**Background**

A builder of belt-driven machine axes needs a three-phase AC servo motor with a square mounting flange and a timing-belt pulley on its shaft. One motor moves one horizontal axis back and forth all day, fed by a drive in a separate cabinet. The builder takes 5,000 a year. It is a middle-priced product: cost matters, but so do service life and clean reversing.

**Goals**

- 6.6 Nm at standstill, 25 Nm for 2.5 s, 1,500 W continuously at 2,500 rpm, and 6,000 rpm for short moves.
- A lasting belt pull of 800 N. For up to a tenth of the time, 1,550 N radially or 900 N axially. Bearing life under this mix at least 10,000 h at 2,500 rpm.
- The pulley passes peak torque both ways without play, and can be replaced without opening the motor.
- Each cable can be turned by hand to leave toward the shaft end, the rear or its own side.
- IP56, in air up to 40 °C.

**Constraints**

- Machine plate: flange 110 mm square, centring 95 j6, four M8 cap screws on a 125 or 130 mm circle, tightened from the motor's side.
- Shaft end 19 k6, ending 40 mm ahead of the mounting face. Belt HTD 5M, 25 mm wide; the pulley has 24 teeth.
- At most 200 mm behind the mounting face, 105 mm from the shaft axis to the top of the connectors, and 9.5 kg.
- Drive: up to 480 V AC. Its cables have M23 x 1 plugs, 8-pole for power and 12-pole for signals. It expects position absolute within a turn, 1,024 sine-cosine periods, an RS-485 channel on an 8 V supply, and a winding temperature signal.
- The maker winds, machines, assembles and tests in house. It buys from the usual suppliers of castings, forgings, sheet-metal parts, sections, plastics, rubber, powder metal, heat treatment, coatings, electronics and catalogue parts.

# The design

**What the belt does to the shaft**

I start at the pulley. Twenty-four teeth of 5 mm pitch give a pitch radius of 24 x 5 / 2π = 19.1 mm, so 25 Nm pulls the tight side of the belt 1,310 N harder than the slack side. That is below the 1,550 N allowed for short times, but it leaves only 240 N for belt tension at the peak. The rated 1,500 W at 2,500 rpm is 5.7 Nm, or 300 N.

The belt's middle lies 20.6 mm ahead of the mounting face, the front bearing's middle 12 mm behind it and the rear one's 133 mm. The front bearing therefore carries (133 + 20.6) / 121 = 1.27 times the belt pull. Nine tenths of the time at 800 N and one tenth at 1,550 N is equivalent to a steady 941 N, or 1,195 N at the bearing. A 6205 with C = 14.8 kN lasts (14.8 / 1.195)³ = 1,900 million turns, 12,700 h at 2,500 rpm. The slimmer 6005, with about 11.5 kN, would give some 6,000 h and fails. A shoulder and a circlip lock each ring of the 6205, so it takes axial load both ways. The rear 6203 slides in its seat under a 100 N wave washer and lets the shaft grow.

The shaft is C45. At the step behind the 19 mm end, 1,550 N x 15.6 mm over a section modulus of 673 mm³ gives 36 MPa. With 19 MPa of twist at 25 Nm and a notch factor of 3 that makes 145 MPa, against some 280 MPa that C45 endures.

**Torque within 200 mm**

Behind a 110 mm flange I can fit a stator of 100 mm. A distributed winding would pull smoothly, but its coils span a whole pole, about 30 mm at mid-slot, and cross each other. I reckon 25 mm of end turn at each end, against 10.5 mm for coils wound on single teeth. That turns a 180 mm motor into about 209 mm, so I take twelve tooth coils and eight poles.

The stack is 96 mm long; 72 mm would give only 5 Nm at the same current. Each tooth carries 26 turns of 1.12 mm wire, needle-wound, and four coils in series make a phase. I estimate 0.94 Nm per ampere with warm magnets, so 6.6 Nm needs about 7.1 A. A phase is some 25 m of wire, 0.62 Ω hot, and the loss is 3 x 7.1² x 0.62 = 94 W. At 6,000 rpm the motor generates 0.94 x 628 / √3 = 341 V, and about a tenth more with cold magnets, which leaves room under 480 V.

The rotor has 32 neodymium magnets on its surface, under 0.3 mm of glass tape, with a 0.75 mm air gap. At 6,000 rpm a magnet presses outward with about 94 N, and the tape sees some 17 MPa. Twelve slots and eight poles cog every 15°, so the rotor is two packs staggered by 7.5°. One sheet serves both: its poles sit 3.75° off its key tab, and the front pack is turned over.

At 192 stator and 192 rotor sheets a motor, 960,000 of each a year, progressive dies that interlock the sheets are plainly right.

**Three body pieces and four long screws**

Iron castings would damp well, but the aluminium body weighs about 1.4 kg and in iron would weigh 3.7 kg. That takes the motor from 8.2 to 10.5 kg, over the limit. A single die-cast pot would need draft: 1° over 101 mm is 1.8 mm a side, to be turned off again along the stator bore. So the middle is a sawn 6063 extrusion with a spigot turned on each end. The front shield, rear housing and cover are A380 die castings, machined where they fit except for the cover, which is used as cast.

The body's corners are hollowed so that the M8 heads and their key reach the flange. On the 125 mm circle a 13 mm head clears the body by 1.4 mm. Slots 9 mm wide serve both circles.

Four M5 x 130 screws run from the flange to the rear housing, their heads sunk 2.8 mm below the mounting face. At 3 kN each, joint friction holds 12 kN x 0.12 x 52 mm = 75 Nm. A dowel clocks each joint.

The stator is shrunk in, 0.09 mm tight. Aluminium outgrows steel, and the grip is gone somewhere between 90 and 100 °C. Three 3 mm pins through the housing then stand in a notch of the stack and take 170 N each at peak torque. Only retaining compound then keeps the stack from rocking in the notch's 0.1 mm of play at each reversal, so a tighter fit must be worked out.

**A pulley that reverses without play**

A key would carry 25 Nm, but a keyed slip fit works loose under constant reversing, and the position loop would feel it. A shrunk-on pulley has no play but cannot be changed in the field. I use a slit sleeve with a 1:12 taper, drawn into the pulley by a thin M22 x 1 nut. At 33 Nm the nut pulls 10.6 kN. With friction of 0.12 the wedge grips with 10.6 / (1/24 + 0.12) = 65.6 kN and holds 0.12 x 65.6 x 9.5 = 75 Nm, three times the peak. The nut's pull closes within nut, sleeve and pulley, so no bearing feels it. Releasing the taper takes a puller.

The pulley is sintered with its teeth, and its taper is then bored. Its two stamped guide discs are staked on.

**Getting current and position out**

Twenty-four coil ends joined by hand would be 120,000 joints a year. Instead the winder wraps them round pins in the rear end cap, and a ring board of four heavy copper layers links the phases and the star point. Its keyed sockets stand through windows in the bearing wall, so they are plugged from the encoder's side.

The encoder is bought. It sits on a taper at the shaft's tail, and a flat spring arm keeps its case from turning while it follows run-out.

Straight connectors would hold the cable plugs upright, some 60 mm above a pad that is already 53.6 mm from the axis. Bought M23 elbows end at 93.3 mm. Both swivel in one zinc foot, 30 mm apart. Phase and earth leads of 1.5 mm² go up one neck; thermistor and encoder wires go up the other. Each lead keeps 40 mm of slack.

O-rings seal the housing joints, the foot and the swivels, a foam gasket the cover, and a greased double-lip seal the shaft.

**Building and servicing it**

The wound stator drops into the warm housing from the rear, and the rear housing follows. The rotor is built up with the front shield. While the shaft still stands on an anvil behind its rear journal, the free sleeve, pulley and nut go on. This unit enters the stator from the front, and the long screws, encoder, connectors and cover follow. A replacement pulley goes onto the closed motor with the same three pieces.

**What holds and what must be tested**

- Torque of 6.6 and 25 Nm, 1,500 W, 6,000 rpm: to be tested, above all for heating in 40 °C air. I expect 29 A at the peak, and the connector is rated 30 A.
- Bearing life: met, 12,700 h. A belt set tighter than 800 N uses up the short-time allowance. One set to 800 N goes slack on one side above 800 x 0.0191 = 15 Nm; the buyer has yet to say whether it may, or to lower the peak.
- Radial 1,550 N: met on stress. Axial 900 N: to be tested.
- Pulley without play: met by calculation, 75 Nm. Replaceable: not shown. Freeing it takes 65.6 x (0.12 - 1/24) = 5.1 kN, and a puller for the 2.7 mm behind it is still to be designed.
- Cable directions: met, for cable plugs less than 30 mm across. With its neighbour turned away, each elbow swings from -30° to 210°, where 30 x cos 30° = 26 mm, the barrel's width, brings the two together. The connectors' own 310° cannot be used in full.
- IP56: to be tested.
- Plate, shaft, belt and drive interfaces: met, with a 110 mm flange, 95 j6 collar, 19 k6 end 40 mm out, 27 mm of teeth, 8- and 12-pole M23 x 1 and a 1,024-period RS-485 encoder on 8 V. The outer earth screw stands 2.9 mm beyond the flange's edge on one side.
- Length 180 mm, or 184.5 mm with a connector turned to the rear, and height 93.3 mm: met, under 200 and 105 mm. Mass: met at an estimated 8.2 kg, under 9.5 kg.
- Cost: not costed.

Two details worry me. The end caps' pegs have 0.1 mm of room in the stack, less than moulding scatter may need; the moulder's figure must set their diameter before release. The front cap's rim runs 0.3 mm from the housing's lip, so its gate must be trimmed flush.

design.py (build123d, millimetres) builds the pieces and their assembly, and ends with product, the parts list, where each made piece names the folder of its shop programs. Its other words: bodies: what moves as one, the first standing still; joins: how the copies of a body hold; joints: a tree, each at 0 in the pose drawn; after: joints that move first; holds_by: the pair that keeps a setting, or hand, or load; flexible: thin and springy; cables: drawn only; order: each copy with the way it comes from, and how far; show: about six seconds of the product at work; stands: false if it is held, hung or bolted down; mounted: what a wall, door or bench holds; set: formed after fitting; hosted: borne by the machine named in part_of; part_of: the larger machine; in_place: wound, tied or threaded where it sits; carries: the load of its use; yearly: how many are made in a year; spec: the ratings, loads, sizes and flows of such a product; drives: what moves each axis. Part 1 of 3:

FILE: design.py
"""Three-phase AC servo motor, frame 110, eight poles, with a clamped timing-belt pulley."""
import functools
import math

from build123d import *


# Motor frame: z runs from the mounting face to the rear, y points up, x to the side of the power connector.

# Body section: a square with hollowed corners
BODY_W = 109
LOBE_HALF, HOLLOW_AT = 34, 37.5
LOBE_R, HOLLOW_R = 6, 7
SHIELD_L, HOUSING_L, REAR_L, COVER_T = 21, 101, 53, 5
GASKET_T, GASKET_GAP, GASKET_INSET = 3, 2, 2  # closed-cell foam, squeezed by a third
Z_REAR = SHIELD_L + HOUSING_L
Z_COVER = Z_REAR + REAR_L
TIE_AT = (-29.5, 49)  # one screw a side, in a pinwheel
TIE_HEAD_D, TIE_HEAD_H, TIE_CROWN_D, CROSS_L, CROSS_W, CROSS_DEPTH = 9.5, 3.7, 5.6, 4.8, 1.2, 2.2
TIE_L, TIE_THREAD_L, TIE_SHANK_D, TIE_HOLE_D = 130, 22, 4.48, 5.5
STOCK = 0.5  # on the machined faces of the castings

# Housing joints
SPIGOT_D, SPIGOT_L, SPIGOT_PLAY = 104, 5, 0.08  # the shrunk-in stator takes up about half of the play
CORD_D, CORD_GAP, CORD_GROOVE_W = 1.5, 1.15, 2  # O-ring grooves to ISO 3601-2
JOINT_RING_D, JOINT_RING_AT, JOINT_GROOVE_D = SPIGOT_D - 2 * CORD_D, 2.6, SPIGOT_D - 2 * CORD_GAP
RECESS_L, RECESS_LEAD_W, RECESS_LEAD_L = SPIGOT_L + 0.5, 0.5, 1.2
FRONT_ROOM_D, REAR_ROOM_D = 99, 102.4
DOWEL_D, DOWEL_L, DOWEL_OUT, DOWEL_TURN = 6, 12, 4.5, 90  # one clocks each joint, in a spare channel
DOWEL_HOLE_D, DOWEL_HOLE_L, DOWEL_CORE, PIN_TIGHT = 6.1, 6, (5.4, 16.5), 0.02
CORNER_CORE_AT, CORNER_CORE_D = (33.1, 43.7), 3.4

FLANGE_W, FLANGE_T, FLANGE_R = 110, 14, 8.5
BOLT_CIRCLES, BOLT_SLOT_W = (125, 130), 9
COLLAR_D, COLLAR_H, COLLAR_WALL = 95, 3, 1.7
UNDERCUT_W, UNDERCUT_DEPTH = 2.4, 0.1
DISH_Z, DISH_D, DISH_R = 1, 89, 1.5
BOSS_D, BOSS_H = 58, 2.5
NOTCH_W, NOTCH_DEPTH = 12.5, 6.5
SHIELD_WALL, FRONT_HUB_D, FRONT_HUB_END = 4, 58, 23
RIB_T, FRONT_RIB_H = 3, 7
LOBE_POCKET = [(10, 52.7, 1.7), (25, 47.4, 20), (35.7, 39.4, 1.8), (32.7, 52.7, 4)]
LOBE_FLOOR, LOBE_DRAFT, SCREW_SEAT_T = 3, 1.8, 6

# Bearings (bore, outside, width, land of the inner ring) and what holds them
# The 6205 (C = 14.8 kN) takes 1.27 times the belt's pull: 20,000 h with 800 N at the rated 2500 rpm. 1550 N radial or 900 N axial are short-time loads.
FRONT_BEARING, REAR_BEARING = (25, 52, 15, 34.4), (17, 40, 12, 24.4)
BALL_R, RACE_DEPTH = 3.5, 0.9
Z_FRONT_BEARING, Z_REAR_BEARING = 4.5, 127
Z_BORE_CLIP = Z_FRONT_BEARING + FRONT_BEARING[2]
JOURNAL_OVER = 0.01  # k5
SHAFT_CLIP_T, SHAFT_GROOVE_D, SHAFT_GROOVE_W = 1.2, 23.9, 1.3  # DIN 471
BORE_CLIP_T, BORE_GROOVE_D, BORE_GROOVE_W = 2, 55, 2.15  # DIN 472
SEAL_D, SEAL_W, Z_SEAL = 37, 5, -BOSS_H
LEDGE_D, RELIEF_D = 35, 46
WAVE_D, WAVE_BORE, WAVE_T, WAVE_GAP, WAVE_PRELOAD = 39.5, 33, 0.46, 2, 0.3

# Stator: twelve tooth coils of 26 turns
SLOTS, SHEET_T, SHEETS = 12, 0.5, 192
STACK_L = SHEETS * SHEET_T
Z_STACK = 26
Z_STACK_END = Z_STACK + STACK_L
STATOR_D, STATOR_BORE, STATOR_TIGHT, LIP_D = 100, 58.5, 0.09, 98
TOOTH_W, SHOE_AT, YOKE_AT = 8, 31.3, 44
OPENING_W, OPENING_TO, SLOT_R = 2.8, 30.4, 0.8
LOCK_D, LOCK_H, LOCK_TIGHT = 2, 0.3, 0.02  # interlocks: half-sheared pegs that clinch each sheet into the next
STATOR_LOCK_AT, STATOR_LOCKS = 47, 6
KEY_PIN_D, KEY_PIN_L, KEY_PIN_TIP, Z_KEY_PINS = 3, 6, 48, (44, 72, 100)  # they stand in a notch of the stack, under the nameplate
KEY_PLAY, KEY_NOTCH_AT = 0.1, KEY_PIN_TIP - 0.3
PEG_AT, PEG_D, PEG_L, PEG_HOLE_D, PEGS = 46.6, 2.4, 2.5, 2.5, 3
LINER_T, LINER_OVER, LINER_LIP_AT = 0.25, 3, 1.6  # 3.25 of creepage from the wire to the iron
WEDGE_AT, WEDGE_W, WEDGE_T, WEDGE_TO, WEDGE_OVER = 31.35, 7.2, 0.5, 45, 9
CAP_D, CAP_LEDGE, CAP_T, CAP_H, CAP_WALL, CAP_WALL_AT, CAP_EDGE_R = 97.4, LINER_OVER + 0.2, 4.5, 10.5, 1.6, 45.9, 1.2
GUARD_AT, GUARD_T, GUARD_W, GUARD_H = 29.8, 1.5, 10.4, 8.5
COIL_FROM, COIL_TO, WIRE_D = 31.8, 43.7, 1.12  # room for 32 turns of 1.2 over the enamel
NEEDLE_LANE = OPENING_W  # left free down each slot for the winder's needle, 2.3 wide
TERMINAL_AT, TERMINAL_D, TERMINAL_L, TERMINAL_GRIP, TERMINAL_TIGHT = (45.8, 3.6), 1.5, 9, 4, 0.014  # the pins' knurl bites; drawn plain
TERMINAL_POST_D, TERMINAL_POST_H, TERMINAL_BAY_W, WRAP_H = 3.8, 9, 13, 1.5
BOARD_D, BOARD_BORE, BOARD_T, BOARD_SEAT = 99, 53, 1.6, 11.8
Z_BOARD = Z_STACK_END + BOARD_SEAT
PILLAR_AT, PILLAR_ANGLES, PILLAR_D, PILOT_D, PILOT_HOLE_D, PILOT_H = 46.9, (15, 135, 225), 3.2, 2.2, 2.3, 5.2
COIL_PAD_D, PHASE_PAD_D = 1.8, 1.5
PROBE_ANGLES, PROBE_AT, PROBE_SIZE = (90, 120, 150), 35.5, (4, 5, 2)  # three neighbouring coils, one of each phase

# Keyed sockets on the star board; their plugs pass through the connectors' necks
PHASE_SOCKET_AT, PHASE_SOCKET_L, PHASE_PLUG_D, PHASE_PITCH, PHASE_PIN_D = (0, -33), 14, 11.4, 5.6, 1.2
PHASE_ANGLES = {"U": 210, "V": 330, "W": 90}
PROBE_SOCKET_R, PROBE_SOCKET_L, PROBE_PLUG_D, PROBE_HOLE_D = 31.5, 13, 5.4, 4
SOCKET_WALL, SOCKET_DEPTH, SOCKET_KEY, PLUG_L = 1.1, 8, 0.6, 16

# Rotor: two staggered packs with surface magnets
POLES, MAGNET_ROWS, STAGGER = 8, 4, 7.5
CORE_D, CORE_BORE = 50.4, 26
MAGNET_T, MAGNET_W, MAGNET_L, GLUE_LINE = 3, 16.8, 23.5, 0.03  # two magnets leave 1 of play in a pack
MAGNET_RIB_W, MAGNET_RIB_H = 2.4, 1
LIGHT_HOLE_D, LIGHT_HOLE_AT = 5, 18.5
ROTOR_LOCK_AT, ROTOR_LOCKS, LOCK_HOLE_D = 17, 4, 2.5
KEYWAY_W, KEYWAY_FLOOR, TAB_AT = 4, 11.5, 11.8
ROTOR_D = 57
DISC_D, DISC_T = CORE_D + 2 * MAGNET_T, 2.28

# Shaft: end 19 k6 to DIN 748, 40 out from the mounting face; centre hole M6 to DIN 332
SHAFT_D, SHAFT_L, CENTRE_D = 19, 40, 10.5
CENTRE_THREAD_L, CENTRE_DRILL_L = 16, 21
Z_SHOULDER = -5  # a hub stops here, clear of boss and seal
TRACK_D, TRACK_LEAD = 24.9, 1.4  # 25 h11 under the seal, so that the bearing passes over it without touching
KNURL_OVER = 0.06  # the rotor seat has a straight knurl, drawn plain
STOP_D, Z_SEAT_END, SHOULDER_D = 31, 126, 22
Z_JOURNAL_END, STUB_D, Z_TAPER, Z_SHAFT_END = 141, 12, 145, 156
TAPER_D, TAPER = 10, 1 / 10
TAIL_CENTRE_D, TAIL_THREAD_L, TAIL_DRILL_L = 5.5, 11, 14

# Rear housing, depths from its front face
REAR_DRAFT = 0.7
PAD_Y, PAD_FROM, PAD_TO = 53.6, 16.7, 46
SOCKET_X, SOCKET_AT = 15, 30
LEAD_HOLE_D = 14
REAR_HUB_D, REAR_HUB_AT, REAR_HUB_HOLE_D = 49, 4, 32
WALL_FROM, WALL_TO = 17.5, 21
SEAT_END = Z_REAR_BEARING + REAR_BEARING[2] + WAVE_GAP - Z_REAR
CAVITY_HALF, CAVITY_LOBE, CAVITY_HOLLOW, CAVITY_DRAFT = 50, 30.7, 33.9, 1.5
SCREW_BOSS_AT, PAD_BOSS_X = (25.6, 45.2), 21.5
REAR_LOBE_FLOOR, SIDE_CORE_AT, SIDE_CORE_D, TIE_CORE = 16, (20.5, 51), 3.8, (3.7, 16.5)
WINDOW_PLAY = 0.5  # round each socket in the bearing wall
POST_D, POST_X, POST_TOP = 8, 36, 24
EARTH_POST_AT, EARTH_POST_D, EARTH_POST_TOP = (36, -19), 7.2, 35
EARTH_OUT_AT, EARTH_FACE_X, EARTH_FACE_D = (EARTH_POST_AT[1], 29), 53.5, 11
# Tapped holes: thread, pitch, depth of thread, depth of drill
TIE_TAP, COVER_TAP, FOOT_TAP = (5, 0.8, 16.5, 19), (4, 0.7, 9.5, 12), (2.5, 0.45, 5.5, 7)
POST_TAP, EARTH_TAP = (3, 0.5, 8, 10), (4, 0.7, 8.5, 10.5)
LUG_T, WASHER_T, LOCK_T = 0.8, 0.8, 0.5  # under the earth screws

# Rear cover
EAR_T, EAR_W, COVER_EDGE_R = 2.5, 10, 1
COVER_WALL, COVER_PILOT_H, COVER_PILOT_WALL, COVER_HOLE_D = 2.5, 3.7, 2, 4.5
COVER_INSET, COVER_RIB_H = 0.55, 1.5

# Encoder and its torque arm
ENCODER_D, ENCODER_L = 50, 24
ENCODER_HUB_D, ENCODER_HUB_AT, ENCODER_FLOOR = 15, -1, 15
ENCODER_BOSS_AT, ENCODER_BOSS_H = 18, 0.7
PLUG_SIZE, PLUG_AT, PLUG_TIGHT = (5, 6, 8), (-28.5, 4, 18), 0.06
ARM_T, ARM_BORE, ARM_WEB_W, ARM_CORNER_W, ARM_R = 0.38, 18, 4, 2, 1
ARM_STRAP_W, ARM_STRAP_L, ARM_STRAP_X = 1, 26, 30
ARM_FOOT_W, ARM_END_X, ARM_EYE_D = 9, 41, 7.5
ARM_SLOT_W, ARM_SLOT_L, ARM_HOLE_D = 3.4, 6, 2.9
Z_ARM = Z_REAR + POST_TOP
Z_ENCODER = Z_ARM + ARM_T + ENCODER_BOSS_H

# Connectors, M23 x 1; own frame: z up from the pad, mouth toward -y
FOOT_L, FOOT_W, FOOT_T, FOOT_R = 56, 26, 3.4, 3
FOOT_SCREW_X, FOOT_SCREW_Y, FOOT_HOLE_D = 25, 10, 2.9
NECK_D, FOOT_H, SCALLOP_D = 25, 12, 5.6
SWIVEL_SEAT_D, SWIVEL_D, SWIVEL_FROM, SWIVEL_TIGHT = 19, 17, 2.6, 0.08
SEAT_LEAD_L, SEAT_LEAD_ANGLE = 1.7, 30  # it closes the snap ring and leads the O-ring in
FOOT_RING_D = 19
SWIVEL_LAND_AT, SWIVEL_RING_D, SWIVEL_RING_AT = 5.5, 16, 9.1
SNAP_AT, SNAP_T, SNAP_GROOVE_D, SNAP_GROOVE_W, SNAP_ROOT_D = 6.3, 1, 20, 1.1, 16.9
CONTACT_T, CONTACT_PRELOAD, CONTACT_FINGERS, EARTH_SPRING_W = 0.25, 0.1, 8, 1.6
BUSH_BORE, BUSH_L, BUSH_T = 12, 8, 0.6
BARREL_Z, BARREL_D, BARREL_FRONT = 25.5, 26, 16.5
CROWN_W, CROWN_H = 10, 14.2
SWIVEL_RANGE = [-65, 245]
MOUTH_AT, MOUTH_D, MOUTH_BORE = 32.5, 21.8, 20.2
MOUTH_THREAD_D, MOUTH_THREAD_FROM, MOUTH_THREAD_TO, MOUTH_COLLAR_D = 23, 21.5, 29, 24.4
INSERT_BACK, INSERT_D, PASSAGE_D, PASSAGE_BACK, NECK_BORE = 12, 16.6, 16, 8, 13.6
LINING_T, PIN_SUNK, CAVITY_D = 0.7, 3, 2.4  # the power pins' backs lie over 4 of creepage from the shell
POWER_FACE, SIGNAL_FACE, GREEN_FACE, PIN_TIP = 20.5, 23, 24, 30.5
POWER_PIN_D, SIGNAL_PIN_D = 2, 1
POWER_PIN_AT, SIGNAL_PIN_AT, SIGNAL_INNER_AT = 5.7, 5.8, 2.5
LABEL_SIZE, LABEL_AT, LABEL_T, FOIL_R = (20, 6.5), (-11.5, 13.4), 0.15, 1.2
NAMEPLATE_SIZE, Z_NAMEPLATE = (70, 40), 72

# Pulley HTD 24-5M-25 and its taper clamp; own frames: z from the outer end toward the motor
TEETH, PULLEY_D, TEETH_L = 24, 37.05, 27
GROOVE_R, GROOVE_DEPTH, TIP_R = 1.6, 2.1, 0.45
GUIDE_D, GUIDE_T, GUIDE_FLAT_D, GUIDE_FLARE = 43, 0.91, 37.5, 10
GUIDE_SEAT_D, RIM_D, RIM_L = 30.5, 31.7, 1
PULLEY_HUB_L = RIM_L + GUIDE_T
PULLEY_L = TEETH_L + 2 * PULLEY_HUB_L
NUT_AF, NUT_T, NUT_ANGLE = 27, 4, -3  # a thin nut: three threads carry the clamp at a third of their yield
SLEEVE_THREAD_D, SLEEVE_PITCH, SLIT_W, SLIT_ANGLE = 22, 1, 1, 128
SLEEVE_THREAD_L, SLEEVE_RELIEF_D, SLEEVE_RELIEF_L = 6, 20.6, 2
CONE_D, CONE, SLEEVE_L = 22.8, 1 / 12, 35
CONE_TIGHT = 0.03  # on diameter, with the nut drawn up
CONE_FROM = SLEEVE_THREAD_L + SLEEVE_RELIEF_L


def tan(degrees):
    return math.tan(math.radians(degrees))


def polar(r, degrees):
    return (r * math.cos(math.radians(degrees)), r * math.sin(math.radians(degrees)))


def turned(point, degrees):
    c, s = polar(1, degrees)
    return (point[0] * c - point[1] * s, point[0] * s + point[1] * c)


TIES = [turned(TIE_AT, 90 * k) for k in range(4)]
FOOT_SCREWS = [(x, y) for x in (-FOOT_SCREW_X, FOOT_SCREW_X) for y in (-FOOT_SCREW_Y, FOOT_SCREW_Y)]
DOWEL_AT = turned((-TIE_AT[0], TIE_AT[1]), DOWEL_TURN)
SLOT_ANGLE = 360 / SLOTS
STATOR_LOCK_PLACES = [polar(STATOR_LOCK_AT, 360 * (k + 0.5) / STATOR_LOCKS) for k in range(STATOR_LOCKS)]
ROTOR_LOCK_PLACES = [polar(ROTOR_LOCK_AT, (STAGGER + 360 / POLES) / 2 + 360 * k / ROTOR_LOCKS) for k in range(ROTOR_LOCKS)]
PEG_PLACES = [polar(PEG_AT, 360 * (k + 0.5) / PEGS) for k in range(PEGS)]
TERMINALS = [turned((TERMINAL_AT[0], side * TERMINAL_AT[1]), SLOT_ANGLE * k) for k in range(SLOTS) for side in (1, -1)]
PILLARS = [polar(PILLAR_AT, angle) for angle in PILLAR_ANGLES]
PHASE_POLES = {phase: polar(PHASE_PITCH / math.sqrt(3), angle) for phase, angle in PHASE_ANGLES.items()}
PHASE_PADS = {phase: (PHASE_SOCKET_AT[0] + x, PHASE_SOCKET_AT[1] + y) for phase, (x, y) in PHASE_POLES.items()}
PROBE_SOCKET_AT = polar(PROBE_SOCKET_R, PROBE_ANGLES[1])
SEAT_LEAD_W = SEAT_LEAD_L * tan(SEAT_LEAD_ANGLE)
POWER_PINS = {"U": polar(POWER_PIN_AT, 66), "earth": (0, 0), "W": polar(POWER_PIN_AT, 0), "V": polar(POWER_PIN_AT, -66)}
POWER_SPARE = [polar(POWER_PIN_AT, 126 + 36 * k) for k in range(4)]
SIGNAL_CAVITIES = [polar(SIGNAL_PIN_AT, 130 + 40 * k) for k in range(9)] + [polar(SIGNAL_INNER_AT, 150 + 120 * k) for k in range(3)]
SIGNAL_PINS = {n: at for n, at in enumerate(SIGNAL_CAVITIES, 1) if n not in (3, 12)}


def half_section(points, plane=Plane.XZ):
    """A closed outline of (radius, z) points, for a revolve."""
    with BuildSketch(plane) as section:
        Polygon(*points, align=None)
    return section.sketch


def rounded_outline(corners):
    """A sketch through (x, y, radius) corners."""
    with BuildSketch() as outline:
        Polygon(*[c[:2] for c in corners], align=None)
        for radius in {c[2] for c in corners if c[2]}:
            fillet([v for v in outline.vertices() if any(c[2] == radius and math.dist(c[:2], (v.X, v.Y)) < 1e-4 for c in corners)], radius)
    return outline.sketch


def drawn_in(corners, by):
    """The corners of an anticlockwise outline, with each side moved inward by that much."""
    moved = []
    for before, (x, y, radius), after in zip(corners[-1:] + corners, corners, corners[1:] + corners[:1]):
        a, b = (Vector(x, y) - Vector(before[:2])).normalized(), (Vector(after[:2]) - Vector(x, y)).normalized()
        shift = Vector(0, 0, 1).cross(a + b) * by / (1 + a.dot(b))
        moved.append((x + shift.X, y + shift.Y, round(radius - math.copysign(by, a.cross(b).Z), 4)))
    return moved


def body_corners():
    quarter = [(BODY_W / 2, LOBE_HALF, LOBE_R), (HOLLOW_AT, HOLLOW_AT, HOLLOW_R), (LOBE_HALF, BODY_W / 2, LOBE_R)]
    return [(*turned(c, 90 * k), c[2]) for k in range(4) for c in quarter]


def tapped_hole(thread, pitch, thread_depth, drill_depth):
    """The room of a blind tapped hole, from z = 0 downward."""
    core = (thread - pitch) / 2
    with BuildPart() as hole:
        revolve(half_section([(0, 0), (thread / 2, 0), (thread / 2, -thread_depth), (core, -thread_depth), (core, -drill_depth),
                              (0, -drill_depth - core / tan(59))]), Axis.Z)
    return hole.part


def ring(outside, bore, length):
    with BuildPart() as part:
        with BuildSketch():
            Circle(outside / 2)
            Circle(bore / 2, mode=Mode.SUBTRACT)
        extrude(amount=length)
    return part.part


# ---------------------------------------------------------------- housing

def lobe_core(side, mouth, floor):
    """The drafted pocket in one of the two upper lobes, between z = mouth and z = floor."""
    with BuildPart() as pocket:
        for z in (mouth, floor):
            with BuildSketch(Plane.XY.offset(z)):
                add(rounded_outline(drawn_in([(side * x, y, r) for x, y, r in LOBE_POCKET][::side], abs(z - mouth) * tan(LOBE_DRAFT))))
        loft(ruled=True)
        fillet([e for e in pocket.edges() if abs(e.center().Z - floor) < 0.01], 0.6)
    return pocket.part


@functools.cache
def spare_lobe_cores(mouth, floor):
    """What is cored out of the four lobes without a screw; the one with the dowel keeps its metal round a cored lead."""
    way, (lead_d, lead_l) = math.copysign(1, floor - mouth), DOWEL_CORE
    with BuildPart() as cores:
        with PolarLocations(0, 3, DOWEL_TURN + 90, 270):
            add(lobe_core(1, mouth, floor))
        for place, d in ((DOWEL_AT, lead_d), (turned(SIDE_CORE_AT, DOWEL_TURN), SIDE_CORE_D), (turned(CORNER_CORE_AT, DOWEL_TURN), CORNER_CORE_D)):
            with Locations(Plane((*place, mouth), z_dir=(0, 0, way))):
                Cone(d / 2, d / 2 - 0.45, lead_l, align=(Align.CENTER, Align.CENTER, Align.MIN))
    return cores.part


def dowel_hole():
    """The room of the drilled hole for a dowel, from z = 0 downward."""
    r = DOWEL_HOLE_D / 2
    with BuildPart() as hole:
        revolve(half_section([(0, 0), (r + 0.3, 0), (r, -0.3), (r, -DOWEL_HOLE_L), (0, -DOWEL_HOLE_L - r / tan(59))]), Axis.Z)
    return hole.part


@functools.cache
def front_casting():
    """The front shield as cast; the die parts at the back of the flange."""
    back, floor, hub_end = SHIELD_L + STOCK, DISH_Z + SHIELD_WALL, FRONT_HUB_END
    seat, seal, ledge = FRONT_BEARING[1] / 2 - STOCK, SEAL_D / 2 - STOCK, LEDGE_D / 2 - STOCK
    recess, recess_floor = SPIGOT_D / 2 - STOCK, SHIELD_L - RECESS_L + STOCK
    with BuildPart() as casting:
        with BuildSketch(Plane.XY.offset(FLANGE_T)):
            RectangleRounded(FLANGE_W, FLANGE_W, FLANGE_R)
        extrude(amount=-FLANGE_T - STOCK, taper=1)
        with BuildSketch(Plane.XY.offset(FLANGE_T)):
            add(rounded_outline(body_corners()))
        extrude(amount=back - FLANGE_T, taper=1.5)
        # collar, dish and boss
        with BuildSketch(Plane.XY.offset(-STOCK)):
            Circle(COLLAR_D / 2 + STOCK)
        extrude(amount=STOCK - COLLAR_H, taper=3)
        lip = COLLAR_D / 2 - COLLAR_WALL
        revolve(half_section([(0, -COLLAR_H), (lip, -COLLAR_H), (DISH_D / 2, DISH_Z), (BOSS_D / 2 + 0.3, DISH_Z),
                              (BOSS_D / 2 - 0.2, -BOSS_H), (0, -BOSS_H)]), Axis.Z, mode=Mode.SUBTRACT)
        with BuildSketch(Plane.XY.offset(DISH_Z)):
            Circle(BOSS_D / 2 - 1)
        extrude(amount=-DISH_Z - BOSS_H)
        fillet([e for e in casting.edges().filter_by(GeomType.CIRCLE) if abs(e.radius - (BOSS_D / 2 - 0.2)) < 0.01], 0.8)
        fillet([e for e in casting.edges().filter_by(GeomType.CIRCLE) if abs(e.center().Z - DISH_Z) < 0.01], DISH_R)
        # room for the end turns, round the bearing hub
        revolve(half_section([(0, back + 5), (recess + 0.2, back + 5), (recess + 0.2, back), (recess - 0.1, recess_floor), (FRONT_ROOM_D / 2, recess_floor),
                              (FRONT_ROOM_D / 2 - 0.6, floor), (0, floor)]), Axis.Z, mode=Mode.SUBTRACT)
        revolve(half_section([(0, floor), (FRONT_HUB_D / 2 + 0.7, floor), (FRONT_HUB_D / 2, hub_end), (0, hub_end)]), Axis.Z)
        fillet([e for e in casting.edges().filter_by(GeomType.CIRCLE) if abs(e.center().Z - floor) < 0.01], 1.5)
        with BuildSketch(Plane.XY.offset(floor - 1)):
            with PolarLocations((FRONT_HUB_D + FRONT_ROOM_D) / 4, 8):
                Rectangle((FRONT_ROOM_D - FRONT_HUB_D) / 2 + 2, RIB_T + 0.4)
        extrude(amount=FRONT_RIB_H + 1, taper=3)
        revolve(half_section([(0, -BOSS_H), (seal + 0.2, -BOSS_H), (seal - 0.1, Z_SEAL + SEAL_W - STOCK), (ledge, Z_SEAL + SEAL_W - STOCK),
                              (ledge + 0.2, Z_FRONT_BEARING + STOCK), (seat - 0.3, Z_FRONT_BEARING + STOCK), (seat + 0.3, hub_end), (0, hub_end)]),
                Axis.Z, mode=Mode.SUBTRACT)
        # bolt slots
        with BuildSketch(Plane.XY.offset(FLANGE_T)):
            with PolarLocations(sum(BOLT_CIRCLES) / 4, 4, 45):
                SlotCenterToCenter((BOLT_CIRCLES[1] - BOLT_CIRCLES[0]) / 2, BOLT_SLOT_W)
        for slot in casting.pending_faces[:]:
            extrude(slot, FLANGE_T + STOCK, dir=(0, 0, -1), taper=-1.5, mode=Mode.SUBTRACT)
        # notches for the housing screws
        with BuildSketch(mode=Mode.PRIVATE) as notch:
            with Locations((TIE_AT[0], TIE_AT[1] + NOTCH_W / 2)):
                SlotCenterToCenter(NOTCH_W, NOTCH_W - 0.6, rotation=90)
        pocket = extrude(Pos(0, 0, NOTCH_DEPTH) * notch.sketch, -NOTCH_DEPTH - STOCK, taper=-2.5, mode=Mode.PRIVATE)
        with PolarLocations(0, 4):
            add(pocket, mode=Mode.SUBTRACT)
        # the lobes are cored out from behind, down to the screw seats or the face
        with PolarLocations(0, 4):
            add(lobe_core(-1, back, NOTCH_DEPTH + SCREW_SEAT_T), mode=Mode.SUBTRACT)
        add(spare_lobe_cores(back, LOBE_FLOOR), mode=Mode.SUBTRACT)
        with Locations(*[(*at, NOTCH_DEPTH) for at in TIES]):
            Cone(TIE_HOLE_D / 2, TIE_HOLE_D / 2 + 0.4, back - NOTCH_DEPTH, align=(Align.CENTER, Align.CENTER, Align.MIN), mode=Mode.SUBTRACT)
    return casting.part


def make_front_shield():
    seat, groove, collar = FRONT_BEARING[1] / 2, BORE_GROOVE_D / 2, COLLAR_D / 2
    recess_floor, clear = SHIELD_L - RECESS_L, FLANGE_W
    with BuildPart() as shield:
        add(front_casting())
        # mounting face and centring collar, 95 j6, with an undercut at its root
        revolve(half_section([(clear, 0), (collar + UNDERCUT_W, 0), (collar, UNDERCUT_DEPTH), (collar, 0.5 - COLLAR_H),
                              (collar - 0.5, -COLLAR_H), (0, -COLLAR_H), (0, -2 * COLLAR_H), (clear, -2 * COLLAR_H)]), Axis.Z, mode=Mode.SUBTRACT)
        # joint face, recess and dowel hole
        revolve(half_section([(clear, SHIELD_L), (SPIGOT_D / 2 + RECESS_LEAD_W, SHIELD_L), (SPIGOT_D / 2, SHIELD_L - RECESS_LEAD_L), (SPIGOT_D / 2, recess_floor),
                              (FRONT_ROOM_D / 2 - 2, recess_floor), (FRONT_ROOM_D / 2 - 2, 2 * SHIELD_L), (clear, 2 * SHIELD_L)]), Axis.Z, mode=Mode.SUBTRACT)
        with Locations((*DOWEL_AT, SHIELD_L)):
            add(dowel_hole(), mode=Mode.SUBTRACT)
        # seal bore, bearing seat and circlip groove
        revolve(half_section([(0, -BOSS_H), (SEAL_D / 2 + 0.4, -BOSS_H), (SEAL_D / 2, 0.4 - BOSS_H), (SEAL_D / 2, Z_SEAL + SEAL_W), (LEDGE_D / 2, Z_SEAL + SEAL_W),
                              (LEDGE_D / 2, Z_FRONT_BEARING - 0.5), (RELIEF_D / 2, Z_FRONT_BEARING - 0.5), (RELIEF_D / 2, Z_FRONT_BEARING), (seat, Z_FRONT_BEARING),
                              (seat, Z_BORE_CLIP), (groove, Z_BORE_CLIP), (groove, Z_BORE_CLIP + BORE_GROOVE_W), (seat, Z_BORE_CLIP + BORE_GROOVE_W),
                              (seat, FRONT_HUB_END - 0.5), (seat + 0.5, FRONT_HUB_END), (0, FRONT_HUB_END)]), Axis.Z, mode=Mode.SUBTRACT)
    return shield.part


def housing_section():
    with BuildSketch() as section:
        add(rounded_outline(body_corners()))
        Circle(LIP_D / 2, mode=Mode.SUBTRACT)
        with Locations(*TIES, *[(-x, y) for x, y in TIES]):
            Circle(TIE_HOLE_D / 2, mode=Mode.SUBTRACT)  # a channel in each lobe
    return section.sketch


def make_stator_housing():
    """An extrusion; z = 0 at its front joint face."""
    spigot, root, clear, lip = (SPIGOT_D - SPIGOT_PLAY) / 2, JOINT_GROOVE_D / 2, BODY_W, Z_STACK - SHIELD_L
    front, back = -SPIGOT_L, HOUSING_L + SPIGOT_L
    with BuildPart() as housing:
        with BuildSketch(Plane.XY.offset(front)):
            add(housing_section())
        extrude(amount=back - front)
        # spigots with their O-ring grooves, and the dowels' seats
        for face, end, way in ((0, front, 1), (HOUSING_L, back, -1)):
            near, far = (face - way * (JOINT_RING_AT + side * CORD_GROOVE_W / 2) for side in (-1, 1))
            revolve(half_section([(clear, face), (spigot, face), (spigot, near), (root, near), (root, far), (spigot, far), (spigot, end + 0.3 * way), (spigot - 0.3, end),
                                  (clear, end)]), Axis.Z, mode=Mode.SUBTRACT)
            with Locations(Plane((*DOWEL_AT, face), z_dir=(0, 0, way))):
                Cylinder((DOWEL_D - PIN_TIGHT) / 2, DOWEL_L - DOWEL_OUT, align=(Align.CENTER, Align.CENTER, Align.MIN), mode=Mode.SUBTRACT)
        # stator bore and the holes for its key pins
        revolve(half_section([(0, lip), (STATOR_D / 2, lip), (STATOR_D / 2, back - 0.3), (STATOR_D / 2 + 0.3, back), (0, back)]), Axis.Z, mode=Mode.SUBTRACT)
        with Locations(*[Plane((KEY_PIN_TIP, 0, z - SHIELD_L), z_dir=(1, 0, 0)) for z in Z_KEY_PINS]):
            Cylinder((KEY_PIN_D - PIN_TIGHT) / 2, 2 * KEY_PIN_L, align=(Align.CENTER, Align.CENTER, Align.MIN), mode=Mode.SUBTRACT)
    return housing.part


def cavity_corners():
    """The encoder cavity follows the body's outline, round a boss for each cover screw and two under the pad."""
    (x, y), hollow = SCREW_BOSS_AT, (CAVITY_HOLLOW, CAVITY_HOLLOW, 10)
    flank = CAVITY_LOBE + (CAVITY_HOLLOW - CAVITY_LOBE) * (CAVITY_HALF - y) / (CAVITY_HALF - CAVITY_HOLLOW)
    side = [hollow, (CAVITY_LOBE, CAVITY_HALF, 3), (-x, CAVITY_HALF, 1.5), (-x, y, 3.2), (-flank, y, 2)]
    pad = [(flank, y, 2), (PAD_BOSS_X, y, 2.5), (PAD_BOSS_X, CAVITY_HALF, 2)]
    return [hollow, *pad, *[(-x, y, r) for x, y, r in reversed(pad)]] + [(*turned(c, 90 * k), c[2]) for k in (1, 2, 3) for c in side]


@functools.cache
def lobe_cores():
    """What the die's front half cores out of the rear housing's lobes."""
    mouth, (lead_d, lead_l) = -STOCK, TIE_CORE
    with BuildPart() as cores:
        add(spare_lobe_cores(mouth, REAR_LOBE_FLOOR))
        with PolarLocations(0, 4):
            with Locations((*TIE_AT, mouth)):
                Cone(lead_d / 2, lead_d / 2 - 0.45, lead_l, align=(Align.CENTER, Align.CENTER, Align.MIN))
            with Locations((-SIDE_CORE_AT[0], SIDE_CORE_AT[1], mouth)):
                Cone(SIDE_CORE_D / 2, SIDE_CORE_D / 2 - 0.45, REAR_LOBE_FLOOR - mouth, align=(Align.CENTER, Align.CENTER, Align.MIN))
    return cores.part


@functools.cache
def rear_casting():
    """The rear housing as cast; the die parts at its front face."""
    front, back, hub_front = -STOCK, REAR_L + STOCK, REAR_HUB_AT
    recess, seat = SPIGOT_D / 2 - STOCK, REAR_BEARING[1] / 2 - STOCK
    with BuildPart() as casting:
        with BuildSketch(Plane.XY.offset(front)):
            add(rounded_outline(body_corners()))
        extrude(amount=back - front, taper=REAR_DRAFT)
        # winding room and bearing hub
        revolve(half_section([(0, front), (recess + 0.2, front), (recess - 0.1, RECESS_L - STOCK), (REAR_ROOM_D / 2, RECESS_L + 1), (REAR_ROOM_D / 2 - 0.4, WALL_FROM),
                              (REAR_HUB_D / 2 + 0.3, WALL_FROM), (REAR_HUB_D / 2 - 0.3, hub_front), (seat + 0.3, hub_front), (seat - 0.3, SEAT_END - STOCK),
                              (REAR_HUB_HOLE_D / 2 + 0.2, SEAT_END - STOCK), (REAR_HUB_HOLE_D / 2, WALL_TO), (0, WALL_TO)]), Axis.Z, mode=Mode.SUBTRACT)
        fillet([e for e in casting.edges().filter_by(GeomType.CIRCLE) if abs(e.center().Z - WALL_FROM) < 0.01], 1)
        add(lobe_cores(), mode=Mode.SUBTRACT)
        # encoder cavity
        with BuildPart(mode=Mode.SUBTRACT) as cavity:
            with BuildSketch(Plane.XY.offset(back)):
                add(rounded_outline(cavity_corners()))
            extrude(amount=WALL_TO - back, taper=CAVITY_DRAFT)
            fillet(cavity.edges().group_by(Axis.Z)[0], 0.6)
        # seat for the cover's gasket, inside a rim that sets its squeeze
        with BuildSketch(Plane.XY.offset(REAR_L - GASKET_GAP)):
            add(rounded_outline(drawn_in(body_corners(), GASKET_INSET)))
        extrude(amount=GASKET_GAP + STOCK, taper=-3, mode=Mode.SUBTRACT)
        # posts for the torque arm, and the earth boss
        height = POST_TOP + STOCK - WALL_TO
        with GridLocations(2 * POST_X, 0, 2, 1):
            with Locations((0, 0, WALL_TO)):
                Cone(POST_D / 2 + height * tan(5), POST_D / 2, height, align=(Align.CENTER, Align.CENTER, Align.MIN))
        with BuildSketch(Plane.XY.offset(EARTH_POST_TOP + STOCK)):
            with Locations(EARTH_POST_AT):
                Circle(EARTH_POST_D / 2)
                Rectangle(CAVITY_HALF + 1 - EARTH_POST_AT[0], EARTH_POST_D, align=(Align.MIN, Align.CENTER))
        extrude(amount=WALL_TO - EARTH_POST_TOP - STOCK - 1, taper=-1.5)
        # windows for the two sockets on the star board
        for place, plug_d in ((PHASE_SOCKET_AT, PHASE_PLUG_D), (PROBE_SOCKET_AT, PROBE_PLUG_D)):
            window = plug_d / 2 + SOCKET_WALL + WINDOW_PLAY
            with Locations((*place, WALL_FROM - 1)):
                Cone(window - 0.06, window + 0.2, WALL_TO - WALL_FROM + 1, align=(Align.CENTER, Align.CENTER, Align.MIN), mode=Mode.SUBTRACT)
    return casting.part


def make_rear_housing():
    seat, clear = REAR_BEARING[1] / 2, BODY_W
    top = Plane((0, PAD_Y, SOCKET_AT), x_dir=(1, 0, 0), z_dir=(0, 1, 0))
    side = Plane((EARTH_FACE_X, *EARTH_OUT_AT), z_dir=(1, 0, 0))
    with BuildPart() as housing:
        add(rear_casting())
        # joint face, recess, dowel hole and bearing seat
        revolve(half_section([(clear, 0), (SPIGOT_D / 2 + RECESS_LEAD_W, 0), (SPIGOT_D / 2, RECESS_LEAD_L), (SPIGOT_D / 2, RECESS_L), (REAR_ROOM_D / 2 - 2, RECESS_L),
                              (REAR_ROOM_D / 2 - 2, -2), (clear, -2)]), Axis.Z, mode=Mode.SUBTRACT)
        with Locations(Location((*DOWEL_AT, 0), (180, 0, 0))):
            add(dowel_hole(), mode=Mode.SUBTRACT)
        revolve(half_section([(0, REAR_HUB_AT), (seat + 0.5, REAR_HUB_AT), (seat, REAR_HUB_AT + 0.5), (seat, SEAT_END), (0, SEAT_END)]), Axis.Z, mode=Mode.SUBTRACT)
        with Locations(*[Location((*at, 0), (180, 0, 0)) for at in TIES]):
            add(tapped_hole(*TIE_TAP), mode=Mode.SUBTRACT)
        # cover face
        split(bisect_by=Plane.XY.offset(REAR_L), keep=Keep.BOTTOM)
        with Locations(*[(*at, REAR_L - GASKET_GAP) for at in TIES]):
            add(tapped_hole(*COVER_TAP), mode=Mode.SUBTRACT)
        # posts
        for at, face, tap in (((POST_X, 0), POST_TOP, POST_TAP), ((-POST_X, 0), POST_TOP, POST_TAP), (EARTH_POST_AT, EARTH_POST_TOP, EARTH_TAP)):
            with Locations((*at, face)):
                Cylinder(EARTH_FACE_D / 2, 2, align=(Align.CENTER, Align.CENTER, Align.MIN), mode=Mode.SUBTRACT)
                add(tapped_hole(*tap), mode=Mode.SUBTRACT)
        # connector pad
        with Locations((0, PAD_Y, PAD_FROM)):
            Box(BODY_W, 2, PAD_TO - PAD_FROM, align=(Align.CENTER, Align.MIN, Align.MIN), mode=Mode.SUBTRACT)
        with BuildSketch(top):
            with GridLocations(2 * SOCKET_X, 0, 2, 1):
                Circle(LEAD_HOLE_D / 2)
        extrude(amount=-13, mode=Mode.SUBTRACT)
        with Locations(top):
            with Locations(*FOOT_SCREWS):
                add(tapped_hole(*FOOT_TAP), mode=Mode.SUBTRACT)
        # outer earth point
        with Locations(side):
            Cylinder(EARTH_FACE_D / 2, 2, align=(Align.CENTER, Align.CENTER, Align.MIN), mode=Mode.SUBTRACT)
            add(tapped_hole(*EARTH_TAP), mode=Mode.SUBTRACT)
    return housing.part


def make_rear_cover():
    """z = 0 at its sealing face, where the die parts."""
    pilot = CAVITY_HALF - 0.25
    inner, floor = pilot - COVER_PILOT_WALL - 0.2, COVER_T - COVER_WALL
    with BuildPart() as cover:
        with BuildSketch():
            add(rounded_outline(drawn_in(body_corners(), COVER_INSET)))
        extrude(amount=COVER_T, taper=2.5)
        fillet(cover.edges().group_by(Axis.Z)[-1], COVER_EDGE_R)
        # sunk ears for the screws
        with BuildSketch(mode=Mode.PRIVATE) as ear:
            with Locations((TIE_AT[0] - EAR_W / 2, TIE_AT[1] + EAR_W / 2)):
                RectangleRounded(2 * EAR_W, 2 * EAR_W, EAR_W / 2 - 0.5)
        pocket = extrude(Pos(0, 0, EAR_T) * ear.sketch, COVER_T - EAR_T, taper=-5, mode=Mode.PRIVATE)
        with PolarLocations(0, 4):
            add(pocket, mode=Mode.SUBTRACT)
        with Locations(*TIES):
            Cone(COVER_HOLE_D / 2, COVER_HOLE_D / 2 + 0.15, EAR_T, align=(Align.CENTER, Align.CENTER, Align.MIN), mode=Mode.SUBTRACT)
        # pilot, hollow and ribs
        revolve(half_section([(0, 0), (pilot, 0), (pilot - 0.1, 0.5 - COVER_PILOT_H), (pilot - 0.5, -COVER_PILOT_H), (0, -COVER_PILOT_H)]), Axis.Z)
        revolve(half_section([(0, -COVER_PILOT_H), (inner + 0.2, -COVER_PILOT_H), (inner - 0.2, floor), (0, floor)]), Axis.Z, mode=Mode.SUBTRACT)
        fillet([e for e in cover.edges().filter_by(GeomType.CIRCLE) if abs(e.radius - (inner - 0.2)) < 0.01], 1)
        with BuildSketch(Plane.XY.offset(floor + 0.5)):
            with PolarLocations(0, 2, angular_range=180):
                Rectangle(2 * inner + 1, COVER_WALL)
        extrude(amount=-COVER_RIB_H - 0.5, taper=6)
    return cover.part


def gasket_corners():
    """The body's outline, drawn in to lie inside the rear housing's rim."""
    return drawn_in(body_corners(), GASKET_INSET + 0.1)


def make_cover_gasket():
    with BuildPart() as gasket:
        with BuildSketch():
            add(rounded_outline(gasket_corners()))
            Circle(CAVITY_HALF, mode=Mode.SUBTRACT)
            with Locations(*TIES):
                Circle(COVER_HOLE_D / 2, mode=Mode.SUBTRACT)
        extrude(amount=GASKET_T)
    return gasket.part


# ---------------------------------------------------------------- stator

def slot_corners(opening_from):
    """One slot as (x, y, radius) corners, between the tooth on +x and the next."""
    half = SLOT_ANGLE / 2
    side = [(*turned((opening_from, -OPENING_W / 2), half), 0), (*turned((OPENING_TO, -OPENING_W / 2), half), 0),
            (SHOE_AT, TOOTH_W / 2, SLOT_R), (YOKE_AT, TOOTH_W / 2, SLOT_R)]
    other = [(*turned((x, -y), SLOT_ANGLE), r) for x, y, r in reversed(side)]
    return side + [(YOKE_AT, YOKE_AT * tan(half), SLOT_R)] + other


def notch_corners(play=KEY_PLAY):
    """The notch for the key pins, behind the tooth on +x."""
    half, out = (KEY_PIN_D + play) / 2, STATOR_D / 2 + 0.4
    return [(KEY_NOTCH_AT, -half, 0.3), (out, -half, 0.3), (out, half, 0.3), (KEY_NOTCH_AT, half, 0.3)]


def interlocked(outline, places):
    """A sheet with a pit below and a peg above at each place. The die pierces them right through in the sheet that parts two packs; drawn like the others."""
    with BuildPart() as sheet:
        extrude(outline, SHEET_T)
        with Locations(*places):
            Cylinder(LOCK_D / 2, LOCK_H, align=(Align.CENTER, Align.CENTER, Align.MIN), mode=Mode.SUBTRACT)
            with Locations((0, 0, SHEET_T)):
                Cylinder((LOCK_D + LOCK_TIGHT) / 2, LOCK_H, align=(Align.CENTER, Align.CENTER, Align.MIN))
    return sheet.part


def make_stator_lamination():
    slot, notch = rounded_outline(slot_corners(STATOR_BORE / 2 - 1)), rounded_outline(notch_corners())
    with BuildSketch() as outline:
        Circle((STATOR_D + STATOR_TIGHT) / 2)
        Circle(STATOR_BORE / 2, mode=Mode.SUBTRACT)
        with PolarLocations(0, SLOTS):
            add(slot, mode=Mode.SUBTRACT)
        add(notch, mode=Mode.SUBTRACT)
        with Locations(*PEG_PLACES):
            Circle(PEG_HOLE_D / 2, mode=Mode.SUBTRACT)
    return interlocked(outline.sketch, STATOR_LOCK_PLACES)


def liner_corners():
    """The outside of a slot liner, from one lip to the other."""
    opening, root = (Vector(corner[:2]) for corner in slot_corners(OPENING_TO)[1:3])
    lip = opening + (root - opening).normalized() * (LINER_LIP_AT - OPENING_W / 2)
    side = [(lip.X, lip.Y), (SHOE_AT, TOOTH_W / 2), (YOKE_AT, TOOTH_W / 2)]
    return side + [(YOKE_AT, YOKE_AT * tan(SLOT_ANGLE / 2))] + [turned((x, -y), SLOT_ANGLE) for x, y in reversed(side)]


def make_slot_liner():
    with BuildPart() as liner:
        with BuildSketch():
            with BuildLine():
                FilletPolyline(*liner_corners(), radius=SLOT_R)
                offset(amount=LINER_T, side=Side.LEFT, kind=Kind.INTERSECTION)
            make_face()
        extrude(amount=STACK_L + 2 * LINER_OVER, dir=(0, 0, 1))
    return liner.part

def wedge_corners():
    """A T on the slot's middle line: its head shuts the slot under the liner's lips, its stem parts the two phases, out between the end turns."""
    side = [(WEDGE_AT, -WEDGE_W / 2), (WEDGE_AT + WEDGE_T, -WEDGE_W / 2), (WEDGE_AT + WEDGE_T, -WEDGE_T / 2), (WEDGE_TO, -WEDGE_T / 2)]
    return side + [(x, -y) for x, y in reversed(side)]


def make_slot_wedge():
    with BuildPart() as wedge:
        with BuildSketch():
            Polygon(*wedge_corners(), align=None)
        extrude(amount=STACK_L + 2 * WEDGE_OVER)
    return wedge.part


def cap_body(wall_h):
    """z = 0 on the stack. Below the ledge, where the mould parts, it carries the iron's outline on between the liners; the ledge laps their ends and holds them in place."""
    side = [(GUARD_AT, -GUARD_W / 2, 0), (GUARD_AT + 0.6, -GUARD_W / 2, 0), (GUARD_AT + GUARD_T, -TOOTH_W / 2 + 0.2, 0)]
    guard, ledge = rounded_outline(side + [(x, -y, r) for x, y, r in reversed(side)]), Plane.XY.offset(CAP_LEDGE)
    bar_from, bar_l = GUARD_AT + GUARD_T / 2, YOKE_AT + 0.5 - GUARD_AT - GUARD_T / 2
    with BuildPart(mode=Mode.PRIVATE) as tooth:
        with BuildSketch(Plane.YZ.offset(bar_from)) as bar:
            half, top = TOOTH_W / 2, TOOTH_W / 2 + LINER_T
            Polygon((0.06 - half, 0), (half - 0.06, 0), (half, CAP_LEDGE), (top, CAP_LEDGE), (top - 0.02, CAP_T), (0.02 - top, CAP_T), (-top, CAP_LEDGE), (-half, CAP_LEDGE), align=None)
            fillet(bar.vertices().group_by(Axis.Y)[-1], CAP_EDGE_R)
        extrude(amount=bar_l)
        extrude(ledge * guard, GUARD_H - CAP_LEDGE, dir=(0, 0, 1), taper=1)
        extrude(ledge * guard, CAP_LEDGE, dir=(0, 0, -1), taper=1)
        with BuildSketch():
            with Locations(((GUARD_AT + GUARD_T + YOKE_AT) / 2, 0)):
                RectangleRounded(YOKE_AT - GUARD_AT - GUARD_T - 1, TOOTH_W - 2 * CAP_WALL, 1)
        extrude(amount=CAP_T - CAP_WALL, taper=2, mode=Mode.SUBTRACT)
    with BuildPart() as cap:
        # skirt behind the liners
        with BuildSketch(ledge):
            RegularPolygon(YOKE_AT + CAP_WALL, SLOTS, major_radius=False, rotation=SLOT_ANGLE / 2)
        extrude(amount=-CAP_LEDGE, taper=1)
        with BuildSketch(ledge):
            RegularPolygon(YOKE_AT, SLOTS, major_radius=False, rotation=SLOT_ANGLE / 2)
        extrude(amount=-CAP_LEDGE, taper=-1, mode=Mode.SUBTRACT)
        # flange, notched to pass the key pins, and outer wall
        with BuildSketch(ledge):
            Circle(CAP_D / 2)
        extrude(amount=CAP_T - CAP_LEDGE, taper=1)
        with BuildSketch(ledge):
            RegularPolygon(YOKE_AT - LINER_T, SLOTS, major_radius=False, rotation=SLOT_ANGLE / 2)
        extrude(amount=CAP_T - CAP_LEDGE, taper=-1, mode=Mode.SUBTRACT)
        extrude(ledge * rounded_outline(notch_corners(1)), CAP_T - CAP_LEDGE, dir=(0, 0, 1), mode=Mode.SUBTRACT)
        revolve(half_section([(CAP_WALL_AT, CAP_T), (CAP_WALL_AT + CAP_WALL, CAP_T), (CAP_WALL_AT + CAP_WALL - 0.12, wall_h), (CAP_WALL_AT + 0.12, wall_h)]), Axis.Z)
        with PolarLocations(0, SLOTS):
            add(tooth.part)
        # pegs into the stack
        with Locations(*PEG_PLACES):
            Cone(PEG_D / 2 + 0.4, PEG_D / 2 + 0.5, CAP_LEDGE, align=(Align.CENTER, Align.CENTER, Align.MIN))
            Cone(PEG_D / 2 - 0.15, PEG_D / 2, PEG_L, align=(Align.CENTER, Align.CENTER, Align.MAX))
    return cap.part


def make_winding_cap():
    return cap_body(CAP_H)


def make_terminal_cap():
    """The rear cap. The winder wraps each coil end round a pin in a post. The star board lies on the wall; three unevenly spaced pilots
    lead it onto the pins, and end 0.5 before the bearing wall as the stator's rear stop."""
    standing = (Align.CENTER, Align.CENTER, Align.MIN)
    with BuildPart(mode=Mode.PRIVATE) as bay:
        with BuildSketch(Plane.XY.offset(TERMINAL_POST_H)):
            with Locations((TERMINAL_AT[0], 0)):
                Rectangle(2 * TERMINAL_POST_D, TERMINAL_BAY_W)
        extrude(amount=BOARD_SEAT - TERMINAL_POST_H, taper=-3)
    with BuildPart() as cap:
        add(cap_body(BOARD_SEAT))
        with PolarLocations(0, SLOTS):
            add(bay.part, mode=Mode.SUBTRACT)
        with Locations(*[(*place, CAP_T) for place in TERMINALS]):
            Cone(TERMINAL_POST_D / 2, TERMINAL_POST_D / 2 - 0.1, TERMINAL_POST_H - CAP_T, align=standing)
        with Locations(*[(*place, TERMINAL_POST_H - TERMINAL_GRIP) for place in TERMINALS]):
            Cylinder((TERMINAL_D - TERMINAL_TIGHT) / 2, TERMINAL_GRIP, align=standing, mode=Mode.SUBTRACT)
        with Locations(*[(*place, CAP_T) for place in PILLARS]):
            Cone(PILLAR_D / 2, PILLAR_D / 2 - 0.12, BOARD_SEAT - CAP_T, align=standing)
        with Locations(*[(*place, BOARD_SEAT) for place in PILLARS]):
            Cone(PILOT_D / 2, PILOT_D / 2 - 0.3, PILOT_H, align=standing)
    return cap.part


def make_dowel(d, length):
    """Also the terminal pins; z = 0 at one end."""
    with BuildPart() as pin:
        Cylinder(d / 2, length, align=(Align.CENTER, Align.CENTER, Align.MIN))
        chamfer(pin.edges().filter_by(GeomType.CIRCLE), 0.1 * d)
    return pin.part


def coil_build(x):
    """How thick the winding may lie on its tooth at that distance from the axis, beside the needle's lane."""
    return x * tan(SLOT_ANGLE / 2) - NEEDLE_LANE / 2 / polar(1, SLOT_ANGLE / 2)[0] - TOOTH_W / 2 - LINER_T


def make_coil():
    """On the tooth at +x; z = 0 at the front of the stack. Its 26 turns are drawn as the room they lie in."""
    width, length = TOOTH_W + 2 * LINER_T, STACK_L + 2 * CAP_T
    wrap, wrap_at = TERMINAL_D / 2 + 0.03, STACK_L + TERMINAL_POST_H
    with BuildPart() as coil:
        for x in (COIL_FROM, COIL_TO):
            with BuildSketch(Plane.YZ.offset(x)):
                with Locations((0, STACK_L / 2)):
                    RectangleRounded(width + 2 * coil_build(x), length + 2 * coil_build(x), CAP_EDGE_R + coil_build(x))
        loft(ruled=True)
        with BuildSketch(Plane.YZ.offset(COIL_FROM)):
            with Locations((0, STACK_L / 2)):
                RectangleRounded(width, length, CAP_EDGE_R)
        extrude(amount=COIL_TO - COIL_FROM, mode=Mode.SUBTRACT)
        chamfer(coil.faces().sort_by(Axis.X)[-1].inner_wires()[0].edges(), WIRE_D / 3)
        # the two ends, each wrapped round its pin
        with BuildSketch(Plane.YZ.offset(COIL_TO - 1)):
            with Locations(*[(side * TERMINAL_AT[1], wrap_at + WRAP_H / 2) for side in (1, -1)]):
                Circle(WIRE_D / 2)
        extrude(amount=TERMINAL_AT[0] - wrap - WIRE_D / 2 - COIL_TO + 1)
        with Locations(*[(*place, wrap_at) for place in TERMINALS[:2]]):
            add(ring(2 * (wrap + WIRE_D), 2 * wrap, WRAP_H))
    return coil.part


def make_star_board():
    with BuildPart() as board:
        with BuildSketch():
            Circle(BOARD_D / 2)
            Circle(BOARD_BORE / 2, mode=Mode.SUBTRACT)
            for places, d in ((TERMINALS, COIL_PAD_D), (PHASE_PADS.values(), PHASE_PAD_D), (PILLARS, PILOT_HOLE_D), ([PROBE_SOCKET_AT], PROBE_HOLE_D)):
                with Locations(*places):
                    Circle(d / 2, mode=Mode.SUBTRACT)
        extrude(amount=BOARD_T)
    return board.part


def make_round_plug(d, tight=PLUG_TIGHT):
    """z = 0 at its mating end; a flat keys it."""
    with BuildPart() as plug:
        with BuildSketch():
            Circle((d + tight) / 2)
            with Locations((0, SOCKET_KEY - (d + tight) / 2)):
                Rectangle(d, d, align=(Align.CENTER, Align.MAX), mode=Mode.SUBTRACT)
        extrude(amount=PLUG_L)
        chamfer(plug.edges().group_by(Axis.Z)[0], 0.4)
    return plug.part


def round_socket(plug_d, length):
    """z = 0 on the board. Its contacts are left out."""
    with BuildPart() as socket:
        Cylinder(plug_d / 2 + SOCKET_WALL, length, align=(Align.CENTER, Align.CENTER, Align.MIN))
        chamfer(socket.edges().sort_by(Axis.Z)[-1], 0.5)
        with Locations((0, 0, length - SOCKET_DEPTH)):
            add(make_round_plug(plug_d, tight=0), mode=Mode.SUBTRACT)
    return socket.part


def make_phase_socket():
    with BuildPart() as socket:
        add(round_socket(PHASE_PLUG_D, PHASE_SOCKET_L))
        with Locations(*PHASE_POLES.values()):
            Cylinder(PHASE_PIN_D / 2, BOARD_T + 0.6, align=(Align.CENTER, Align.CENTER, Align.MAX))
    return socket.part


def make_thermistor_socket():
    """The thermistors' leads come up through its stem, so that nothing bare of their circuit lies on the board."""
    with BuildPart() as socket:
        add(round_socket(PROBE_PLUG_D, PROBE_SOCKET_L))
        Cylinder((PROBE_HOLE_D + PLUG_TIGHT) / 2, BOARD_T, align=(Align.CENTER, Align.CENTER, Align.MAX))
        with Locations((0, 0, -BOARD_T)):
            Cylinder(PROBE_HOLE_D / 2 - 0.8, BOARD_T + 3, align=(Align.CENTER, Align.CENTER, Align.MIN), mode=Mode.SUBTRACT)
    return socket.part


def make_thermistor():
    with BuildPart() as probe:
        Box(*PROBE_SIZE, align=(Align.CENTER, Align.CENTER, Align.MIN))
        fillet(probe.edges().filter_by(Axis.Z), 1)
    return probe.part


# ---------------------------------------------------------------- rotor

def shaft_outline():
    """The finished shaft as (radius, z), from the pulley end to the encoder end."""
    end, front, rear = (SHAFT_D + JOURNAL_OVER) / 2, (FRONT_BEARING[0] + JOURNAL_OVER) / 2, (REAR_BEARING[0] + JOURNAL_OVER) / 2
    core, track, groove = (CORE_BORE + KNURL_OVER) / 2, TRACK_D / 2, Z_FRONT_BEARING - SHAFT_GROOVE_W
    stop, tip = Z_STACK - DISC_T, (TAPER_D - TAPER * (Z_SHAFT_END - Z_TAPER)) / 2
    return [(end - 0.5, -SHAFT_L), (end, 0.5 - SHAFT_L), (end, Z_SHOULDER), (track - 0.5, Z_SHOULDER), (track, Z_SHOULDER + TRACK_LEAD),
            (track, groove), (SHAFT_GROOVE_D / 2, groove), (SHAFT_GROOVE_D / 2, Z_FRONT_BEARING), (front, Z_FRONT_BEARING),
            (front, Z_BORE_CLIP), (STOP_D / 2, Z_BORE_CLIP), (STOP_D / 2, stop), (core, stop), (core, Z_SEAT_END - 1.5), (core - 0.4, Z_SEAT_END),
            (SHOULDER_D / 2, Z_SEAT_END), (SHOULDER_D / 2, Z_REAR_BEARING), (rear, Z_REAR_BEARING),
            (rear, Z_JOURNAL_END - 1), (rear - 0.4, Z_JOURNAL_END), (STUB_D / 2, Z_JOURNAL_END), (STUB_D / 2, Z_TAPER),
            (TAPER_D / 2, Z_TAPER), (tip + 0.3 * TAPER / 2, Z_SHAFT_END - 0.3), (tip - 0.3, Z_SHAFT_END)]


def make_shaft():
    with BuildPart() as shaft:
        revolve(half_section([(0, -SHAFT_L), *shaft_outline(), (0, Z_SHAFT_END)]), Axis.Z)
        for place, mouth, tap in ((Location((0, 0, -SHAFT_L), (180, 0, 0)), CENTRE_D, (6, 1, CENTRE_THREAD_L, CENTRE_DRILL_L)),
                                  (Location((0, 0, Z_SHAFT_END)), TAIL_CENTRE_D, (4, 0.7, TAIL_THREAD_L, TAIL_DRILL_L))):
            with Locations(place):
                add(tapped_hole(*tap), mode=Mode.SUBTRACT)
                Cone(0, mouth / 2, mouth / 2 / tan(30), align=(Align.CENTER, Align.CENTER, Align.MAX), mode=Mode.SUBTRACT)
        # keyway for the packs' tabs, open to the rear
        with BuildSketch(Plane.YZ.offset(KEYWAY_FLOOR)):
            with Locations((0, (Z_STACK + Z_SHAFT_END) / 2)):
                SlotCenterToCenter(Z_SHAFT_END - Z_STACK, KEYWAY_W, rotation=90)
        extrude(amount=KEYWAY_W, mode=Mode.SUBTRACT)
    return shaft.part


def make_rotor_lamination():
    """The poles lie half the stagger from the tab; the front pack is turned over, which gives the whole."""
    with BuildSketch() as outline:
        Circle(CORE_D / 2)
        with PolarLocations(CORE_D / 2, POLES, 180 / POLES + STAGGER / 2):
            RectangleRounded(2 * MAGNET_RIB_H, MAGNET_RIB_W, 0.4)
        Circle(CORE_BORE / 2, mode=Mode.SUBTRACT)
        with Locations((TAB_AT, 0)):
            RectangleRounded(KEYWAY_W, KEYWAY_W - KEY_PLAY, 0.3, align=(Align.MIN, Align.CENTER))
        with PolarLocations(LIGHT_HOLE_AT, POLES, STAGGER / 2):
            Circle(LIGHT_HOLE_D / 2, mode=Mode.SUBTRACT)
    return interlocked(outline.sketch, ROTOR_LOCK_PLACES)


def make_magnet():
    inner, outer = CORE_D / 2 + GLUE_LINE, CORE_D / 2 + MAGNET_T
    with BuildPart() as magnet:
        with BuildSketch():
            Circle(outer)
            Circle(inner, mode=Mode.SUBTRACT)
            Rectangle(outer, MAGNET_W, align=(Align.MIN, Align.CENTER), mode=Mode.INTERSECT)
        extrude(amount=MAGNET_L)
    return magnet.part


def make_balance_disc():
    """Its holes take the pegs of the pack's last sheet."""
    with BuildPart() as disc:
        add(ring(DISC_D, CORE_BORE, DISC_T))
        with Locations(*ROTOR_LOCK_PLACES):
            Hole(LOCK_HOLE_D / 2)
    return disc.part


def make_bandage():
    return ring(ROTOR_D, DISC_D, STACK_L + 2 * DISC_T)


# ---------------------------------------------------------------- bearings, seals and screws

def make_inner_ring(bearing):
    bore, _, width, land = bearing
    with BuildPart() as part:
        add(ring(land, bore, width))
        chamfer(part.edges().filter_by(GeomType.CIRCLE).sort_by(SortBy.RADIUS)[:2], 0.6)
        with Locations((0, 0, width / 2)):
            Torus(land / 2 + BALL_R - RACE_DEPTH, BALL_R, mode=Mode.SUBTRACT)
    return part.part


def make_outer_ring(bearing):
    """With the balls, cage and seals as one ring."""
    _, outside, width, land = bearing
    with BuildPart() as part:
        add(ring(outside, land + 0.6, width))
        chamfer(part.edges().filter_by(GeomType.CIRCLE).sort_by(SortBy.RADIUS)[-2:], 0.6)
        with Locations((0, 0, width / 2)):
            Torus(land / 2 + BALL_R - RACE_DEPTH, BALL_R - 0.02)
    return part.part
